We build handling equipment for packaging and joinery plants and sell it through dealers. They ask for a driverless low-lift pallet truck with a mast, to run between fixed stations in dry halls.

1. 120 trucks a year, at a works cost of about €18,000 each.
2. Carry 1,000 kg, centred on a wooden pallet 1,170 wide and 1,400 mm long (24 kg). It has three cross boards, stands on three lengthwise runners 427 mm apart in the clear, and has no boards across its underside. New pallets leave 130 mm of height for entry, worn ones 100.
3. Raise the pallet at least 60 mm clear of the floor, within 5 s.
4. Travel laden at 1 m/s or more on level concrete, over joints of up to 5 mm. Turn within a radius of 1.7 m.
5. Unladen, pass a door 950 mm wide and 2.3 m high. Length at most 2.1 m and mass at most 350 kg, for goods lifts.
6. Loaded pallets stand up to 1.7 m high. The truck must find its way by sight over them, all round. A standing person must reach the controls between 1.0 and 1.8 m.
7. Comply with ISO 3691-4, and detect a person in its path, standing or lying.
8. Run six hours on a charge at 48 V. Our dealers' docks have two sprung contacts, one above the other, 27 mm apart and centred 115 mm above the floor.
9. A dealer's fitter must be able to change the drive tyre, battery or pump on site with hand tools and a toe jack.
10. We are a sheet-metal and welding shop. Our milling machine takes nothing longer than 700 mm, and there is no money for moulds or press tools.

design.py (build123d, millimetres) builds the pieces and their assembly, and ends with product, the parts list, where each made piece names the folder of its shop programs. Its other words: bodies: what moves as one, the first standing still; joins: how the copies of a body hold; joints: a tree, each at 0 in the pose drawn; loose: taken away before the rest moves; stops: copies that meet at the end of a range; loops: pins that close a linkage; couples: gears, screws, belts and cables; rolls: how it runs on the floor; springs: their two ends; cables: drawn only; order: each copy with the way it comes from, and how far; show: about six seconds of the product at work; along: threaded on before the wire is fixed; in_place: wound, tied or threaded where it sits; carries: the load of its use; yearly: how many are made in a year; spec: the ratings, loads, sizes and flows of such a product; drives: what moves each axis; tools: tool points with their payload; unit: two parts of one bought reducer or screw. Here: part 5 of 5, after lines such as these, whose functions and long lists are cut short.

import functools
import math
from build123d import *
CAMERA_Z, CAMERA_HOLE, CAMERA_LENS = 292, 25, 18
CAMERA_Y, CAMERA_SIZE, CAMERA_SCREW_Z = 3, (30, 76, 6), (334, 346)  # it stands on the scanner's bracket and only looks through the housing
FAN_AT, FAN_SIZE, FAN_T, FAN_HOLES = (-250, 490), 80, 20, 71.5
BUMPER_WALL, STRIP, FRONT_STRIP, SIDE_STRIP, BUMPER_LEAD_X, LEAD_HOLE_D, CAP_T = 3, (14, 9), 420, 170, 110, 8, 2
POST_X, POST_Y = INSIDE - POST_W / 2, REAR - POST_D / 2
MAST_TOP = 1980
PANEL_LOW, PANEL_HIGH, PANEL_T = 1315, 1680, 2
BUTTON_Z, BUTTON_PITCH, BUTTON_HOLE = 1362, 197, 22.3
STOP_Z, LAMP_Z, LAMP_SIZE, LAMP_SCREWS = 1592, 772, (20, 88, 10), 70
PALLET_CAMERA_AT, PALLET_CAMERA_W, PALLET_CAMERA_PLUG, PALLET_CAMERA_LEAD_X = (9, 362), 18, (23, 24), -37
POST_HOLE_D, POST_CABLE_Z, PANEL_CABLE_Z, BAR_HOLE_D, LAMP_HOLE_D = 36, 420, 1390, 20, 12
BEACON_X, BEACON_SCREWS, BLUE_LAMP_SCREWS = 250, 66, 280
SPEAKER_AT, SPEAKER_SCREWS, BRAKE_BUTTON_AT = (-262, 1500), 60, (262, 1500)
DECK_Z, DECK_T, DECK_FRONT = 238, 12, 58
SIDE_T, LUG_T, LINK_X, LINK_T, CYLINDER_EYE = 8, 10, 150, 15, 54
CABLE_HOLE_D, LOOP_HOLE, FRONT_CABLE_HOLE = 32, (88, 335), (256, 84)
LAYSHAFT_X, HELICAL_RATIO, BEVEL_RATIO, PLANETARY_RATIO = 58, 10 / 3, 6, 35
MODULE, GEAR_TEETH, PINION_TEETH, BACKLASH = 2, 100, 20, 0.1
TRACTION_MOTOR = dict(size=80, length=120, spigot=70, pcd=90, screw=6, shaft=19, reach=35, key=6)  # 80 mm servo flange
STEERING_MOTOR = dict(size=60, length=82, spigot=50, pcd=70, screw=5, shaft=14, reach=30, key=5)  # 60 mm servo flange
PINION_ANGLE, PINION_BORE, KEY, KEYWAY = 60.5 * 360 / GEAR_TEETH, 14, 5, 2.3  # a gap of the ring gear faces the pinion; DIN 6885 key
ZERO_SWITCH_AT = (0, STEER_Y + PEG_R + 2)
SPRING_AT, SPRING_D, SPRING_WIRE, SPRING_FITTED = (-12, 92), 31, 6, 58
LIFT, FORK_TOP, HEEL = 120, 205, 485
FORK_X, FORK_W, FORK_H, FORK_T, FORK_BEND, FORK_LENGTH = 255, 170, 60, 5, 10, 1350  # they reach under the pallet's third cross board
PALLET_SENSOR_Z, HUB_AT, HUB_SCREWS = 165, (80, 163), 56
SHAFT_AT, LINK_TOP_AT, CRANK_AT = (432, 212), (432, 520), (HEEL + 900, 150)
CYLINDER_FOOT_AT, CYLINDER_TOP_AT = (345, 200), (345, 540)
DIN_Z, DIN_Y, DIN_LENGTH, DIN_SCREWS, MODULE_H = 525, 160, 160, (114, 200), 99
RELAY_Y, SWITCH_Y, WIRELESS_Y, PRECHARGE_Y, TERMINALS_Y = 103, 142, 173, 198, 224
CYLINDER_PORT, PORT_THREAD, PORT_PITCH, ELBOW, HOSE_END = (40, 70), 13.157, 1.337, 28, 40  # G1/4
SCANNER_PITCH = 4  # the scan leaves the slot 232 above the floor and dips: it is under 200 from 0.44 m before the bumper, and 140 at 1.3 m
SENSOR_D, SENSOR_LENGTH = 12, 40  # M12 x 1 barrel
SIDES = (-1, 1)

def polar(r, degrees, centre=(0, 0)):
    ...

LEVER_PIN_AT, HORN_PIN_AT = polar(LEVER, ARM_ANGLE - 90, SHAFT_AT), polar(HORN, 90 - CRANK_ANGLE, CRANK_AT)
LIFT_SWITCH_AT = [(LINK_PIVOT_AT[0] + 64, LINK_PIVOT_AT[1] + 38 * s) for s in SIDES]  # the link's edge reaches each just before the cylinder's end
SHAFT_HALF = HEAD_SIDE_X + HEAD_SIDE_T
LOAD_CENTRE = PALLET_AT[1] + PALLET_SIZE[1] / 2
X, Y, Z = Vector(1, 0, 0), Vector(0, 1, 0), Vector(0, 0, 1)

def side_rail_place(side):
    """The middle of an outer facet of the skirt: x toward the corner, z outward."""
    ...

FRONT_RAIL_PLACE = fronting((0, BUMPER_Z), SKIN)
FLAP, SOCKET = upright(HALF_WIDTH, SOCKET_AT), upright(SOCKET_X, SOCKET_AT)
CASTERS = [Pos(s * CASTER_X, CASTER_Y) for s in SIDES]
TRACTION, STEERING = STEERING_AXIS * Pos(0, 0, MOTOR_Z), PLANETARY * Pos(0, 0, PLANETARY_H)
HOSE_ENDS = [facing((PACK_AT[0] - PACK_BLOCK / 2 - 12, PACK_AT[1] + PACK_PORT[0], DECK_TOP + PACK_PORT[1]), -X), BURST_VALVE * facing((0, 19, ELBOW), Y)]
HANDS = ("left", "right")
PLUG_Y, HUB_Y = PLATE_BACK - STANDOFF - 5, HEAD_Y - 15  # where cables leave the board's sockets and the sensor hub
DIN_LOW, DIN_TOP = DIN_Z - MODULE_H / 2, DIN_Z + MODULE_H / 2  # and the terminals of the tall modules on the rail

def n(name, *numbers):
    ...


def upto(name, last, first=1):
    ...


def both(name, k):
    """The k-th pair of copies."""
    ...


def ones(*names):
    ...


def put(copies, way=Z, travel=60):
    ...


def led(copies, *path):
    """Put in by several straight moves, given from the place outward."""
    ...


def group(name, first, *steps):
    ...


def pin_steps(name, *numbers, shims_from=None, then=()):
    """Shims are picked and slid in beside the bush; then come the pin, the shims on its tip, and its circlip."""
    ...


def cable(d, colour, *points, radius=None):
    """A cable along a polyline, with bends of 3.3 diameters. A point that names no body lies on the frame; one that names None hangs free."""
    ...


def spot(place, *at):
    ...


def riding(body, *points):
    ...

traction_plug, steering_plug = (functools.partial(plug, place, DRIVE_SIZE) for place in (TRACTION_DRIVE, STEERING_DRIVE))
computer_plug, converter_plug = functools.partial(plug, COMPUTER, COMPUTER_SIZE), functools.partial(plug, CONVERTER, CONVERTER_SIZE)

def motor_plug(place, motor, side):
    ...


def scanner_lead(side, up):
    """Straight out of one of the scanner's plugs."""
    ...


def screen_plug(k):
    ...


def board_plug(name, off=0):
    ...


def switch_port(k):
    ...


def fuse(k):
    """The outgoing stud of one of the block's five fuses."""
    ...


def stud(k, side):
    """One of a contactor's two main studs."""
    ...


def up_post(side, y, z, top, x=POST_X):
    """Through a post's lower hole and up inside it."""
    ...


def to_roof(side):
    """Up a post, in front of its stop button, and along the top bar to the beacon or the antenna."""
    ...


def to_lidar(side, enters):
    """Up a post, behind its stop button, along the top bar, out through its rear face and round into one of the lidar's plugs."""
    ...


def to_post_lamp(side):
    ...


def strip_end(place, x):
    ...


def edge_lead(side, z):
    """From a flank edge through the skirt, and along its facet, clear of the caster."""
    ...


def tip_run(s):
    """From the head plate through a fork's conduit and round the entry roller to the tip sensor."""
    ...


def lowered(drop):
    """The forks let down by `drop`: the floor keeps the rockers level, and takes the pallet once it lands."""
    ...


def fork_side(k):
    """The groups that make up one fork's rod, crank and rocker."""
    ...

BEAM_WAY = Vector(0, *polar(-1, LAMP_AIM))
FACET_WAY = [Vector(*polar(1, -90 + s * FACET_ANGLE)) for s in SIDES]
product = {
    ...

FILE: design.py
    "loops": [
        {"between": ["ram", "forks"], "at": [0, *CYLINDER_TOP_AT], "axis": list(X)},
        *(loop for hand, s in zip(HANDS, SIDES) for loop in (
            {"between": [f"{hand} link", "forks"], "at": [s * LINK_X, *LINK_TOP_AT], "axis": list(X)},
            {"between": [f"{hand} rod", f"{hand} crank"], "at": [s * FORK_X, *HORN_PIN_AT], "axis": list(X)})),
    ],
    "couples": [
        {"follows": "pinion", "drive": "steering", "ratio": -GEAR_TEETH / PINION_TEETH, "between": ones("Pinion", "Ring gear")},
        {"follows": "steering rotor", "drive": "pinion", "ratio": PLANETARY_RATIO, "between": ones("Planetary input", "Planetary output"), "unit": True},
        {"follows": "layshaft", "drive": "traction", "ratio": -BEVEL_RATIO, "between": ones("Layshaft", "Gearbox output"), "unit": True},
        {"follows": "traction rotor", "drive": "layshaft", "ratio": -HELICAL_RATIO, "between": ones("Gearbox input", "Layshaft"), "unit": True},
    ],
    "springs": [{"copy": f"Caster spring-{k}", "from": [f"{hand} caster arm", list(spot(place, 0, *SPRING_AT))], "to": [f"{hand} caster", list(spot(place, 0, SPRING_AT[0], SPRING_AT[1] + SPRING_FITTED))]}
                for k, (hand, place) in enumerate(zip(HANDS, CASTERS), 1)],
    "rolls": {"along": [0, -1, 0], "driven_by": "traction", "wheels": [
        ["traction", "Wheel tyre-1"], *([f"roller {k}", f"Roller tyre-{k}"] for k in range(1, 5)), *([f"{hand} caster wheel", f"Caster wheel-{k}"] for k, hand in enumerate(HANDS, 1))]},
    "drives": [
        {"joint": "steering", "by": ones("Steering stator", "Steering rotor"), "rated": 185, "peak": 370, "speed": 100},  # 1.27 N m x 175, less 16% of losses
        {"joint": "traction", "by": ones("Traction stator", "Traction rotor"), "rated": 43, "peak": 110, "speed": 900, "brake": True},  # 2.39 N m x 20, less 10%; 1.18 m/s
        # The relief valve limits the 40 mm ram: it cracks at 13 MPa and is fully open at 13.5. The rated load on its pallet takes 10.4 at a friction of 0.10 in the bushes, and 11.2 at 0.15.
        # The flow control lets the forks down at 30 mm/s, laden or empty.
        {"joint": "lift", "by": ones("Cylinder barrel", "Cylinder ram"), "rated": 16300, "peak": 17000, "speed": 30, "brake": True},  # it only pushes, weight lowers it, and its brake is a check valve
    ],
    "tools": [{"on": "Fork-1", "at": [0, LOAD_CENTRE, FORK_TOP], "payload_kg": 1000}],
    "carries": [{"on": upto("Fork", 2), "newtons": 9810}],
    # Rails. 48 V: the battery, through its plug, the 80 A main fuse on its clamp and 16 mm2 cores, to the fuse block. Its five branches:
    #   1. 50 A, contactor 1: both servo drives (traction 19 A, 48 A peak, 10 mm2; steering 10 A, 20 A peak, 6 mm2). The precharge relay fills their capacitors before it closes.
    #   2. 30 A, 10 mm2, contactor 2: the power pack (25 A), in series with its own start contactor.
    #   3. 50 A, 10 mm2, contactor 3: the charging bars (40 A), dead until the truck is docked.
    #   4. 30 A, 6 mm2: the charging socket. It needs no 24 V, so a charger or booster pack on it wakes a flat battery and feeds the controls.
    #   5. 10 A: the converter, whose 24 V, 10 A go through the fused terminals to all controls and to both drives' logic, which stays on through every stop.
    # The key wakes the battery; its second pole goes to the board. Socket and front camera stand on the frame, so the housing draws off with no lead on it.
    # Traction motor (4 x 2.5 mm2 and the brake's pair), encoder and braking resistor: servo drive 2. Steering motor and encoder: servo drive 1.
    # Battery, both drives and board: CAN from the computer. Ethernet switch: computer, safety controller, scanner, touchscreen, lidar and wireless client.
    # Computer: front camera. Touchscreen: speaker and pallet camera.
    # Board outputs: pump start, lowering valve, contactor 3, fan, lamps. Board inputs: lift switches, oil pressure, key and Start; one is spare.
    # The computer sets down again a load that takes over 12 MPa.
    # The safety relay is a programmable controller. In: scanner, bumper, flank edges, stop buttons, Reset, brake button, both contactors' mirror contacts, tip and pallet sensors,
    # the zero switch, and both motors' safety encoders through the drives. Out: the scanner's field select, safe torque off of both drives, brake, contactors 1 and 2, precharge and lowering valve.
    #   The zero switch sees the peg on the ring gear. It must be on within 1 degree of straight ahead and off beyond 8, as the steering encoder counts, or the truck stops; each start steers through zero.
    #   Steering caps the speed: 1.18 m/s to 10 degrees, 0.6 to 25, and 0.25 beyond, so that neither flank nor pallet swings sideways at over 0.3 m/s. Beyond 25 the speaker sounds.
    #   The first 0.5 m after every stop are driven at 0.25 m/s too, because the dipped scan passes over a lying person who is closer than 0.44 m.
    #   Warning field, to 2.2 m: the computer slows down. Protective field, turned with the steering: 1.3 m from the bumper at 1.18 m/s, 0.8 at 0.6, 0.7 below that, and nil on the charger's side at 0.1 m/s.
    #   The motor brakes 1320 kg in 0.55 m; then torque goes off and the brake closes at rest. The contactors stay shut, and the truck may back away.
    #   The fields are sized on the spring brake alone, which also closes if the ramp is not kept: 1600 N at the tyre stop 1320 kg from 1.18 m/s in 0.75 m with 0.15 s of response, and in 0.9 m when worn.
    #   Stop buttons, bumper and flank edges: the same ramp, with forks held, then the contactors open. This latches until Reset is pressed with both mirror contacts shut.
    #   Forks first, the speed is held to 0.3 m/s (ISO 3691-4) with the speaker sounding; a tip sensor stops the truck, and so does the pallet at 15 +- 5 from the heel.
    #   Brake button: while it is held, with torque off, the brake opens and the truck can be pushed.
    "cables": [
        cable(8, "red", (-310, 216, 561), (-310, 162, 561), (-267, 162, 574), (-260, 162, 574)),  # battery plus to the main fuse
        cable(8, "red", (-250, 128, 574), (-240, 128, 574), (-150, 84, 584), (-150, 84, 446), (148, 84, 446), (261, 168, 406), (261, 168, 288), (200.5, 168, 288)),  # on through its clips to the fuse block
        cable(8, "black", (-330, 216, 561), (-330, 140, 561), (-141, 84, 598), (-141, 84, 460), (11, 84, 460), (200, 103, 457), (200, 216, 457), (200, 216, 489)),  # battery minus, through its clips to the terminals
        cable(7, "red", fuse(1), (263, 144, 322), (263, 120, 388), stud(1, 1)),  # fuse 1 to contactor 1
        cable(7, "red", stud(1, -1), (263, 96, 388), (263, 98, 450), (-13, 98, 445), (-13, 102, 492), traction_plug(-2)),  # on to the traction drive
        cable(7, "black", traction_plug(-1), (-17, 102, 505), (-17, 110, 452), (175, 110, 452), (186, 216, 452), (186, 216, 489)),  # its return
        cable(6, "red", traction_plug(0), (-19, 102, 518), (-19, 87, 415), (-90, 64, 404), steering_plug(2, 0)),  # on to the steering drive
        cable(6, "black", traction_plug(1), (-20, 102, 531), (-48, 97, 407), (-103, 64, 407), steering_plug(1, 0)),  # its return
        cable(7, "red", fuse(2), (263, 156, 322), (263, 156, 388), stud(2, -1)),  # fuse 2 to contactor 2
        cable(7, "red", stud(2, 1), (266, 180, 388), (309, 217, 508), (309, 278, 508)),  # on to the pump
        cable(7, "black", (294, 278, 508), (294, 216, 508), (276, 216, 541), (232.5, 216, 541)),  # its return
        cable(7, "red", (40, 17.7, 128.5), (40, 45, 128.5), (156, 45, 132), (249, 45, 132), (249, 84, 231), (249, 84, 269), (249, 49, 281), (284, 49, 305), (284, 96, 305),
              stud(3, -1)),  # upper charging bar to contactor 3
        cable(7, "red", stud(3, 1), (264, 120, 305), (261, 168, 322), fuse(3)),  # on to fuse 3
        cable(7, "black", (40, 17.7, 101.5), (40, 45, 101.5), (69, 45, 119), (263, 45, 119), (263, 84, 232), (263, 84, 452), (200, 232, 464), (200, 232, 489)),  # lower charging bar
        cable(6, "red", spot(SOCKET, -4, 0, -36), (271, 96, 270), (271, 180, 322), fuse(4)),  # charging socket to fuse 4
        cable(6, "black", spot(SOCKET, 4, 0, -36), (280, 104, 270), (255, 216, 509), (232.5, 216, 509)),  # its return
        cable(5, "red", fuse(5), (228, 192, 322), (228, 171, 334), (228, 46, 310.5), converter_plug(-0.5)),  # fuse 5 to the converter
        cable(7, "grey", converter_plug(0.5), (213, 46, 323.5), (186, 232, 374), (186, 232, 489)),  # its return and its 24 V, to the terminals
        cable(4, "orange", (208, 198, 480), (208, 198, 455), (226.6, 108, 455), (226.6, 108, 393)),  # precharge, across the studs of contactor 1
        cable(6, "orange", (-70, 62, 320), (-70, 62, 368), (-51, 97, 441), (-51, 84, 492), traction_plug(-2, 0)),  # braking resistor
        cable(5, "grey", (184, 214, 561), (184, 214, 581), (99, 184, 581), (75, 97, 413), (10, 46, 421), computer_plug(2)),  # 24 V to the computer
        cable(5, "grey", (195, 214, 561), (195, 214, 581), (167, 117, 581), (147, 117, 412), (147, 59, 412), board_plug("supply")),  # 24 V to the board
        cable(4, "grey", (206, 214, 561), (206, 214, 591), (206, 180, 591), (206, 180, DIN_TOP)),  # 24 V along the rail
        cable(4, "grey", (216, 168, DIN_TOP), (216, 168, 592), (216, 138, 592), (216, 138, DIN_TOP)),
        cable(4, "grey", (226, 146, DIN_TOP), (226, 146, 591), (226, 116, 591), (226, 116, DIN_TOP)),
        cable(6, "grey", (186, 232, 561), (186, 232, 593), (186, 369, 593), (-291, 369, 593), (-310, 334.5, 427), *up_post(-1, 334.5, 427, PANEL_CABLE_Z - 7), (-354, 334.5, 1383), (-50, 332, 1415),
              screen_plug(-1)),  # 24 V to the touchscreen
        cable(5, "grey", screen_plug(0), (0, 332, 1412), (-357, 352, 1390), *to_lidar(-1, PANEL_CABLE_Z)),  # and on to the lidar
        cable(12, "orange",
              traction_plug(2, 0), (-54, 84, 544), (-44, 190, 566, None), *riding("steered unit", (9, 248, 536), motor_plug(TRACTION, TRACTION_MOTOR, 1))),  # traction motor and brake; the bow over the motor takes up the steering
        cable(6, "green", traction_plug(0, 0), (-62, 84, 518), (-62, 195, 512, None), *riding("steered unit", (-9, 248, 500), motor_plug(TRACTION, TRACTION_MOTOR, -1))),  # traction encoder
        cable(9, "orange", steering_plug(-2), (-142, 46, 397), (-102, 86, 397), (-111, 103, 445), (-125.2, 151, 445), motor_plug(STEERING, STEERING_MOTOR, -1)),  # steering motor
        cable(6, "green", steering_plug(0, 0), (-116, 64, 412), (-122, 88, 407), (-115, 135, 436), (-111, 162, 436), motor_plug(STEERING, STEERING_MOTOR, 1)),  # steering encoder
        cable(5, "violet", (-194, 270, 558), (-170, 270, 558), (-163, 109, 417), (-29, 46, 417), computer_plug(-1)),  # CAN: battery, computer, steering drive, traction drive, board
        cable(5, "violet", computer_plug(-2), (-42, 46, 410), (-103, 46, 410), steering_plug(1)),
        cable(5, "violet", steering_plug(0), (-116, 46, 410), (-96, 87, 410), (-14, 102, 544), traction_plug(2)),
        cable(5, "violet", traction_plug(-1, 0), (-31, 84, 505), (-31, 94, 486), (-31, 94, 412), (55, 59, 412), board_plug("can")),
        cable(6, "blue", switch_port(2), (310, 135, 525), (310, 59, 497), (-3, 46, 411), computer_plug(1)),  # Ethernet: computer
        cable(6, "blue", switch_port(4), (310, 135, 501), (310, 51, 491), *scanner_lead(-1, 74)),  # scanner
        cable(5, "blue", switch_port(0), (338, 135, 549), (338, 103, 525), (318.5, RELAY_Y, DIN_Z)),  # safety controller
        cable(5, "blue", switch_port(1), (306, 149, 549), (306, 173, 525), (286.5, WIRELESS_Y, DIN_Z)),  # wireless client
        cable(6, "blue", switch_port(5), (310, 149, 501), (310, 328, 420), *up_post(1, 328, 420, PANEL_CABLE_Z), (296, 328, 1390), (100, 332, 1419), screen_plug(2)),  # touchscreen
        cable(6, "blue", switch_port(3), (312, 149, 525), (312, 352, 420), *to_lidar(1, 420)),  # lidar
        cable(3, "grey", (0, 6, CAMERA_Z + CAMERA_SIZE[1] - CAMERA_SIZE[0] / 2), (0, 6, 426), (-16, 46, 426), computer_plug(0)),  # front camera
        cable(4, "black", (228, 173, DIN_TOP), (228, 173, 597), (177, 173, 597), (174, 362.5, 593), (-306, 362.5, 593), (-306, 345.5, 426), *to_roof(-1)),  # antenna

        cable(4, "grey", screen_plug(-2), (-100, 332, 1405), (-262, 320, 1500), (SPEAKER_AT[0], 344, SPEAKER_AT[1])),  # speaker
        cable(4, "grey", screen_plug(1), (50, 332, 1423), (PALLET_CAMERA_LEAD_X, 362, 1423), (PALLET_CAMERA_LEAD_X, 362, PANEL_HIGH + PALLET_CAMERA_PLUG[1]),
              (PALLET_CAMERA_AT[0] - PALLET_CAMERA_PLUG[0], 362, PANEL_HIGH + PALLET_CAMERA_PLUG[1])),  # pallet camera
        cable(6, "yellow", (198, 88, DIN_LOW), (198, 88, 431), (198, 75, 374), *scanner_lead(1, 34)),  # safety controller: scanner, with its 24 V and field select
        cable(4, "yellow", strip_end(FRONT_RAIL_PLACE * Pos(0, 0, -STRIP[1] / 2), BUMPER_LEAD_X), (110, 36, 46), (110, 36, 125), (256, 36, 125), (256, 75, 233), (256, 75, 396), (258, 88, 471),
              (258, 88, DIN_LOW)),  # bumper
        *(cable(3, "yellow", strip_end(FRONT_RAIL_PLACE, s * FRONT_STRIP / 2), strip_end(side_rail_place(s), -SIDE_STRIP / 2)) for s in SIDES),  # from strip to strip
        cable(4, "yellow", *edge_lead(-1, 46), (-210, 14.5, 58), (210, 14.5, 58), *reversed(edge_lead(1, 48.2))),  # left flank edge, through its clips to the right one
        cable(4, "yellow", *edge_lead(1, 43.8), (276, 44, 40), (256, 93, 190), (256, 93, 262), (240, 70, 300), (240, 72, 400), (240, 88, 450), (240, 88, DIN_LOW)),  # flank edges
        cable(4, "yellow", (*ZERO_SWITCH_AT, DECK_Z + SENSOR_LENGTH), (*ZERO_SWITCH_AT, 375), (110, 230, 385), (140, 159, 438), (186, 130, 440), (210, 122, 445), (210, 122, DIN_LOW)),  # zero switch
        cable(5, "yellow", (186, 103, DIN_TOP), (186, 103, 594), (-43, 84, 594), (-43, 84, 531), traction_plug(1, 0)),  # traction drive: 24 V, torque off, brake and speed
        cable(5, "yellow", (186, 88, DIN_TOP), (186, 88, 594), (-90, 28, 594), (-90, 30, 410), (-129, 46, 410), steering_plug(-1)),  # steering drive: 24 V, torque off and angle
        cable(4, "yellow", (216, 108, DIN_LOW), (216, 108, 413)),  # coil and mirror contact of contactor 1
        cable(4, "yellow", (234, 120, DIN_LOW), (234, 120, 452), (216, 168, 452), (216, 168, 413)),  # and of contactor 2
        cable(4, "yellow", (196, 118, DIN_TOP), (196, 118, 592), (196, 198, 592), (196, 198, 570)),  # precharge relay
        cable(4, "yellow", board_plug("power", -2.25), (128.2, 59, 415), (128.2, 119, 415), (128.2, 119, 582), (200, 88, 593), (200, 88, DIN_TOP)),  # lowering valve, from the board
        cable(4, "yellow", (258, 120, DIN_LOW), (258, 120, 456), (286, 290, 432), (318, 290, 432), (318, 290, 404)),  # and on to its coil
        cable(5, "yellow", (258, 104, DIN_LOW), (258, 104, 455), (294, 332.5, 410), *up_post(1, 332.5, 410, PANEL_CABLE_Z + 10, 385.5), (364, 332.5, 1400), (202, 356, 1362),
              (BUTTON_PITCH + 5, 334, BUTTON_Z)),  # Reset
        cable(5, "yellow", (BUTTON_PITCH - 3, 334, BUTTON_Z + 5), (194, 355, 1367), (286, 336, 1589), (346, 336, STOP_Z - 3)),  # on to the stop buttons, in series
        cable(5, "yellow", (346, 344, STOP_Z + 3), (342, 344, 1595), (-41, 355, 1587), (-342, 340, 1592), (-346, POST_Y, STOP_Z)),
        cable(4, "yellow", (BUTTON_PITCH - 3, 334, BUTTON_Z - 5), (194, 357, 1357), (262, 326, 1500), (BRAKE_BUTTON_AT[0], 345.5, BRAKE_BUTTON_AT[1])),  # brake button
        cable(6, "yellow", (186, 118, DIN_LOW), (186, 118, 438), (95, 134, 423), (88, 325, 412),
              (LOOP_HOLE[0], 325, 110), (84, 380, 110, None), *riding("forks", (HUB_AT[0], 420, HUB_AT[1]), (HUB_AT[0], HUB_Y - 3, HUB_AT[1]))),  # loop to the fork frame
        cable(4, "yellow", *riding("forks", (0, HEEL - SENSOR_LENGTH, PALLET_SENSOR_Z), (0, HUB_Y - 32, PALLET_SENSOR_Z), (68, HUB_Y - 32, HUB_AT[1]), (68, HUB_Y - 3, HUB_AT[1]))),  # pallet sensor
        cable(4, "yellow", *riding("forks", (115, HUB_Y, HUB_AT[1]), *tip_run(1))),  # tip sensors
        cable(4, "yellow", *riding("forks", (45, HUB_Y, HUB_AT[1]), (31, HUB_Y, HUB_AT[1]), (20, HUB_Y - 18, 151), (-30, HUB_Y - 18, 151), (-100, HUB_Y, HUB_AT[1]), *tip_run(-1))),
        cable(4, "grey", board_plug("power", 2.25), (132.8, 59, 408), (132.8, 130, 424), (309, 243, 480), (309, 278, 480)),  # board: pump start
        cable(4, "grey", board_plug("power", 6.75), (137.2, 59, 413), (212, 55, 413), (212, 55, 305), (212, 83, 305)),  # coil of contactor 3
        cable(4, "grey", board_plug("power", -6.75), (123.8, 59, 427), (123.8, 53, 407), (345, 113, 386), (345, 259, 386), (328, 259, 386)),  # oil pressure
        cable(4, "grey", board_plug("switches", -6), (88, 59, 414), (84, 297.9, 422), (101, *LIFT_SWITCH_AT[0])),  # lift switches
        cable(4, "grey", board_plug("switches"), (94, 59, 406), (74, 297.9, 498), (101, *LIFT_SWITCH_AT[1])),
        cable(5, "grey", board_plug("panel"), (113, 59, 410), (297, 75, 410), (332, 334.5, 427), *up_post(1, 334.5, 427, PANEL_CABLE_Z - 7), (337, 334.5, 1383), (4, 355, 1362), (4, 334, BUTTON_Z)),  # Start
        cable(4, "grey", (-4, 334, BUTTON_Z), (-4, 368, 1362), (-193, 368, 1362), (4 - BUTTON_PITCH, 338, BUTTON_Z)),  # on to the key
        cable(4, "grey", (-204, 279, 558), (-204, 304, 558), (-297, 328, 536), (-306, 328, 420), *up_post(-1, 328, 420, PANEL_CABLE_Z), (-266, 328, 1390), (-201, 362, 1362),
              (-4 - BUTTON_PITCH, 338, BUTTON_Z)),  # the key's other pole, from the battery
        cable(4.5, "grey", board_plug("lamps", 6.5), (78.5, 59, 411), (92, 159, 430), (308, 212, 457), (325, 345.5, 426), *to_roof(1)),  # beacon
        cable(4, "grey", (BEACON_X - 3, POST_Y, MAST_TOP), (BEACON_X - 3, POST_Y, 1965), (180, 320, 1965), (0, 320, 1965), (0, 274.4, 1965)),  # and on to the blue lamp
        cable(3.5, "grey", board_plug("lamps", 2), (74, 59, 393), (300, 64, 411), (342, 340, 432), *to_post_lamp(1)),  # post lamps
        cable(3.5, "grey", board_plug("lamps", -2), (70, 59, 417), (75, 77, 417), (181, 365, 597), (-162, 365, 597), (-231, 357, 598), (-317, 357, 589), (-317, 340, 432), *to_post_lamp(-1)),
        cable(3.5, "grey", board_plug("lamps", -6), (66, 59, 401), (177, 365, 589), (-173, 365, 589), (-173, 370, 490), (-210, 370, FAN_AT[1])),  # fan
        cable(12.7, "black", spot(HOSE_ENDS[0], 0, 0, HOSE_END - 8), spot(HOSE_ENDS[0], 0, 0, 104), (*spot(HOSE_ENDS[1], 0, 0, HOSE_END - 8), "barrel"),
              radius=65),
    ],
    "order": [
        {"put": ones("Deck")}, put(ones("Bulkhead") + upto("Steering stop", 2) + upto("Caster carrier", 2), -Z, 100), put(upto("Inner cheek", 2) + upto("Cylinder lug", 2), -Z, 100),
        put(upto("Outer cheek", 2) + upto("Side plate", 2), -Z), put(ones("Skirt"), -Z, 120), put(upto("Tower", 4) + ones("Socket plate")),  # all is welded now: the pivots are reamed in line
        put(upto("Deck bushing", 2), Z, 20), put(ones("Cheek bushing"), X, 20), put(ones("Lead bushing") + n("Cable clip", 2) + upto("Edge clip", 2), Y), put(n("Clip screw", 7, 10, 11), Y),
        *(put(n("Edge bushing", k), X * -s, 20) for k, s in enumerate(SIDES, 1)), led(n("Lock pin", 1, 2, 15), X * 15, Z * -220), put(n("Lock pin", 3, 4), X, 15),
        put(upto("Drive plate dowel", 2), Z, 30), put(ones("Drive plate"), Z, 280), put(upto("Drive plate screw", 6)),

        group("drive unit", ones("Gearbox case", "Gearbox input", "Layshaft", "Gearbox output", "Shaft seal") + upto("Taper bearing", 2),
              put(ones("Wheel hub", "Wheel tyre"), -X, 90), put(upto("Wheel screw", 6), -X), put(ones("Ring gear")), put(ones("Steering peg")),
              put(ones("Slewing inner ring", "Slewing outer ring")), put(ones("Motor seat")), put(upto("Turntable screw", 8), Z, 75),
              put(ones("Traction stator", "Traction rotor", "Traction brake", "Traction encoder")), put(upto("Traction motor screw", 4), Z, 120)),
        put(["@drive unit"], -Z, 420), put(upto("Slewing screw", 8)),
        put(ones("Planetary case", "Planetary input", "Planetary output"), Z, 70), put(upto("Planetary screw", 4)),
        put(ones("Pinion key"), Vector(*polar(1, PINION_ANGLE - 180)), 4), put(ones("Pinion"), -Z, 40), put(ones("Pinion washer"), -Z, 20), put(ones("Pinion screw"), -Z, 20),
        put(ones("Steering stator", "Steering rotor", "Steering encoder")), put(upto("Steering motor screw", 4), Z, 90),

        *(put([f"Caster {name}-{k}" for name in ("plate", "fork", "arm", "spring", "wheel")], -Z, 180) for k in (1, 2)), put(upto("Caster screw", 8), -Z, 180),

        group("panel lid", ones("Panel lid"), put(ones("Speaker"), -Y), put(upto("Speaker screw", 4) + ones("Brake button"), Y), put(n("Button nut", 4), -Y)),
        group("mast", ones("Top bar"), put(ones("Left post", "Right post"), -Z), put(upto("Mast foot", 2), -Z), put(upto("Mast gusset", 2), -Y), put(ones("Mast beam"), Y), put(ones("Lidar plate")), put(ones("Panel box"), -Y, 100),
              put(upto("Post rivet nut", 5) + upto("Post rivet nut", 11, 7) + upto("Bar bushing", 2), Y), put(upto("Lamp rivet nut", 8, 5)), put(both("Lamp rivet nut", 5) + ones("Lamp bushing") + upto("Loom clip", 2), -Y), put(n("Clip screw", 8, 9), -Y),
              put(ones("Lidar", "Beacon", "Antenna", "Pallet camera", "Panel bushing")), led(n("Lidar screw", 1, 3) + upto("Pallet camera screw", 2), Z * -20, Y * 60),
              led(n("Lidar screw", 2, 4), Z * -20, Y * -60), put(upto("Lamp screw", 8, 5)),
              put(upto("Lamp bracket", 2), -Y), put(both("Lamp screw", 5), -Y), put(ones("Blue lamp"), BEAM_WAY), put(upto("Blue lamp screw", 2), BEAM_WAY),
              *(step for k, s in enumerate(SIDES, 1) for step in (
                  put(n("Stop button", k) + n("Post rivet nut", 6 * k), X * s), put(both("Lamp rivet nut", k), X * -s),
                  put(n("Stop button nut", k) + n("Post lamp", k) + n("Post bushing", k, k + 2), X * -s), put(both("Lamp screw", k), X * -s))),
              put(ones("Touchscreen", "Display"), -Y), put(upto("Screen clamp", 2), Y), put(upto("Screen screw", 4), Y),
              put(ones("Key switch", "Start button", "Reset button"), -Y), put(upto("Button nut", 3), Y), put(["@panel lid"], Y), put(n("Post screw", 1, 2, 3, 7, 8, 9), Y)),
        put(["@mast"]), led(upto("Mast screw", 8), Z * 130, Y * -400),

        *fork_side(1), *fork_side(2),
        group("linkage", ones("Lever tube"), *(put(n(name, k), X * s, 150) for name, numbers in (("Lift arm", (1, 2)), ("Rod lever", (2, 3)), ("Rod lever", (1, 4))) for k, s in zip(numbers, SIDES)),
              put(upto("Link bush", 2), X, 25), put(n("Shaft bush", 1), -X, 30), put(n("Shaft bush", 2), X, 30), put(n("Lock pin", 7, 8), X, 15),
              put(["@left rod"], Y), put(["@right rod"], Y), *pin_steps("Lever pin", 1, 2)),
        *(group(f"{hand} link", n("Upper link", k), put(n("Link bush", 2 + k, 4 + k), X, 25)) for k, hand in enumerate(HANDS, 1)),
        *(group(f"{hand} fork", n("Fork", k), put(both("Pivot plate", k) + both("Entry lug", k), -Z), put(n("Conduit", k), -Y, 1100), put(n("Fork nose", k), Y, 110), put(n("Lock pin", 8 + k, 20 + k), X, 15)) for k, hand in enumerate(HANDS, 1)),
        group("fork frame", ones("Head plate"), put(upto("Head rib", 2) + upto("Link lug", 4), -Y), put(upto("Head shelf", 2), -Y, 120), put(upto("Head side", 2), -Y), put(["@left fork"], Y), put(["@right fork"], Y),
              led(both("Conduit grommet", 1), Y * 12, Z * -70), put(both("Conduit grommet", 2), -Y), put(upto("Tip sensor", 2), Y, 45), put(n("Sensor nut", 5, 6), -Y, 37), put(upto("Entry roller", 2), -Z), *pin_steps("Entry pin", 1, 2),
              put(["@linkage"], -Z, 180), put(upto("Shaft shim", 2), -Z, 90), put(ones("Lever shaft"), X, 2 * SHAFT_HALF + 10), put(ones("Shaft keeper"), Z, 20), put(upto("Keeper screw", 2), X), *pin_steps("Crank pin", 1, 2),
              put(ones("Pallet sensor"), Y, 45), put(n("Sensor nut", 4), -Y, 37), put(ones("Sensor hub"), -Y), put(upto("Hub screw", 2), -Y),
              put(n("Lock pin", 5, 6, 16), X, 15), put(["@left link"], -Y), put(["@right link"], -Y), *pin_steps("Link pin", 5, 6, shims_from=Y * -60),
              put(ones("Cylinder barrel", "Cylinder ram"), -Y), *pin_steps("Cylinder pin", 2, shims_from=Y * -60), put(ones("Burst valve"), X, 20)),
        put(["@fork frame"], Y, 220), *pin_steps("Link pin", 1, 2, shims_from=Z * -180, then=[Z * -180]), *pin_steps("Link pin", 3, 4, shims_from=Z * 180, then=[Z * 180]),
        *pin_steps("Cylinder pin", 1, shims_from=Z * -220, then=[Z * -220]),

        put(ones("Zero switch"), Z, 380), put(n("Sensor nut", 1), Z, 380), led(upto("Proximity switch", 2), X * -30, Z * 200), led(n("Sensor nut", 2, 3), X * -35, Z * 200),
        put(ones("Battery tray")), put(upto("Tie rod", 2)), led(ones("Power pack"), Z * 100, Y * -10, Z * 300), put(upto("Pack screw", 4), Z, 380),
        led(n("Hose end", 1), X * -70, Z * 300), put(n("Hose end", 2), Z, 20),
        group("scanner", ones("Scanner bracket"), put(ones("Scanner"), -Y, 100), put(upto("Scanner screw", 2), Vector(0, *polar(1, SCANNER_PITCH))), put(ones("Front camera"), -Y), put(upto("Camera screw", 2), Y)),
        put(["@scanner"]), put(upto("Bracket screw", 2), Z, 20), put(ones("Charge socket"), X), put(ones("Socket nut"), -X, 40),
        group("electrics", ones("Electrical plate"), put(upto("Standoff", 4), Y, 20), put(ones("Front trim"), -Y), put(ones("Side trim"), X), put(ones("Top trim")),
              put(ones("Motor cable clip", "Cable clip") + upto("Battery cable clip", 4) + n("Servo drive", 2), Y), put(upto("Clip screw", 6) + upto("Unit screw", 16, 13), Y),
              put(ones("Servo drive", "Computer", "Converter", "IO board", "Braking resistor", "Tie rail"), -Y), put(upto("Unit screw", 12) + upto("Board screw", 4) + upto("Strip screw", 4), -Y),
              put(upto("Contactor", 3) + ones("Fuse block", "DIN rail"), X), put(upto("Contactor screw", 8) + upto("DIN rail screw", 2), X),
              put(ones("Safety relay", "Ethernet switch", "Wireless client", "Precharge relay", "Fused terminals"), X)),
        put(["@electrics"], Z, 350), put(n("Plate screw", 1, 2), -X, 20), put(n("Plate screw", 3, 4), X, 20),
        group("charging contacts", ones("Charging plate"), put(upto("Charging bar", 2), -Y), *(put(upto(name, 4), Y) for name in ("Bar sleeve", "Bar washer", "Bar screw"))),
        put(["@charging contacts"], -Y), put(upto("Charging plate screw", 4), -Y),
        put(ones("Battery"), Z, 350), put(ones("Battery clamp")), put(upto("Tie nut", 2) + ones("Main fuse")), put(upto("Fuse screw", 2)), put(ones("Battery plug"), -Y, 30),

        put(ones("Front rail"), -Y), put(upto("Rail screw", 3), -Y),
        *(step for k, way in enumerate(FACET_WAY, 1) for step in (put(n("Side rail", k), way), put(n("Rail screw", 2 * k + 2, 2 * k + 3), way))),
        group("front bumper", ones("Front bumper"), put(ones("Front strip"), X, FRONT_STRIP + 20)), put(["@front bumper"], -Y),
        *(step for k, (hand, s, way) in enumerate(zip(HANDS, SIDES, FACET_WAY), 1) for step in (
            group(f"{hand} bumper", n("Side bumper", k), put(n("Side strip", k), Z.cross(way) * s, SIDE_STRIP + 20), put(n("Bumper cap", k), X * s)), put([f"@{hand} bumper"], way))),
        *(put(n("Flank edge", k), X * s, 20) for k, s in enumerate(SIDES, 1)),
        group("housing", ones("Housing shell"), put(ones("Slot liner"), Y), put(ones("Chin"), -Y), put(ones("Roof")), put(ones("Socket flap"), X)),
        put(n("Housing pad", 1, 2, 5), -X, 10), put(n("Housing pad", 3, 4, 6), X, 10),
        put(["@housing"], -Y, 420), put(upto("Housing screw", 2), -Y), put(n("Housing screw", 3, 4) + n("Post screw", 6), -X), put(n("Housing screw", 5, 6) + n("Post screw", 12), X),
        group("left cover", ones("Left cover"), put(ones("Fan"), -Y), put(upto("Fan screw", 4), Y)),
        *(led([cover], Y * 6, Z * 10, Y * 20, Z * 400) for cover in ("@left cover", "Right cover-1")), put(upto("Cover screw", 8) + n("Post screw", 4, 5, 10, 11), Y, 110),
        put(ones("Key tag"), -Y), {"put": ones("Key ring"), "in_place": "opened"}, put(ones("Pallet"), Z, 200),
    ],
    "show": [
        *({"move": lowered(drop), "seconds": 0.2, "steady": True} for drop in (*range(15, LIFT, 15), *range(LIFT, -1, -15))),
        {"light": True, "move": {"traction": 720}, "seconds": 1.6},
        {"move": {"steering": 90}, "seconds": 1},
        {"move": {"steering": 0}, "seconds": 1},
    ],
    "spec": {"grams": 300000, "volts": 48, "run_hours": 6},
}
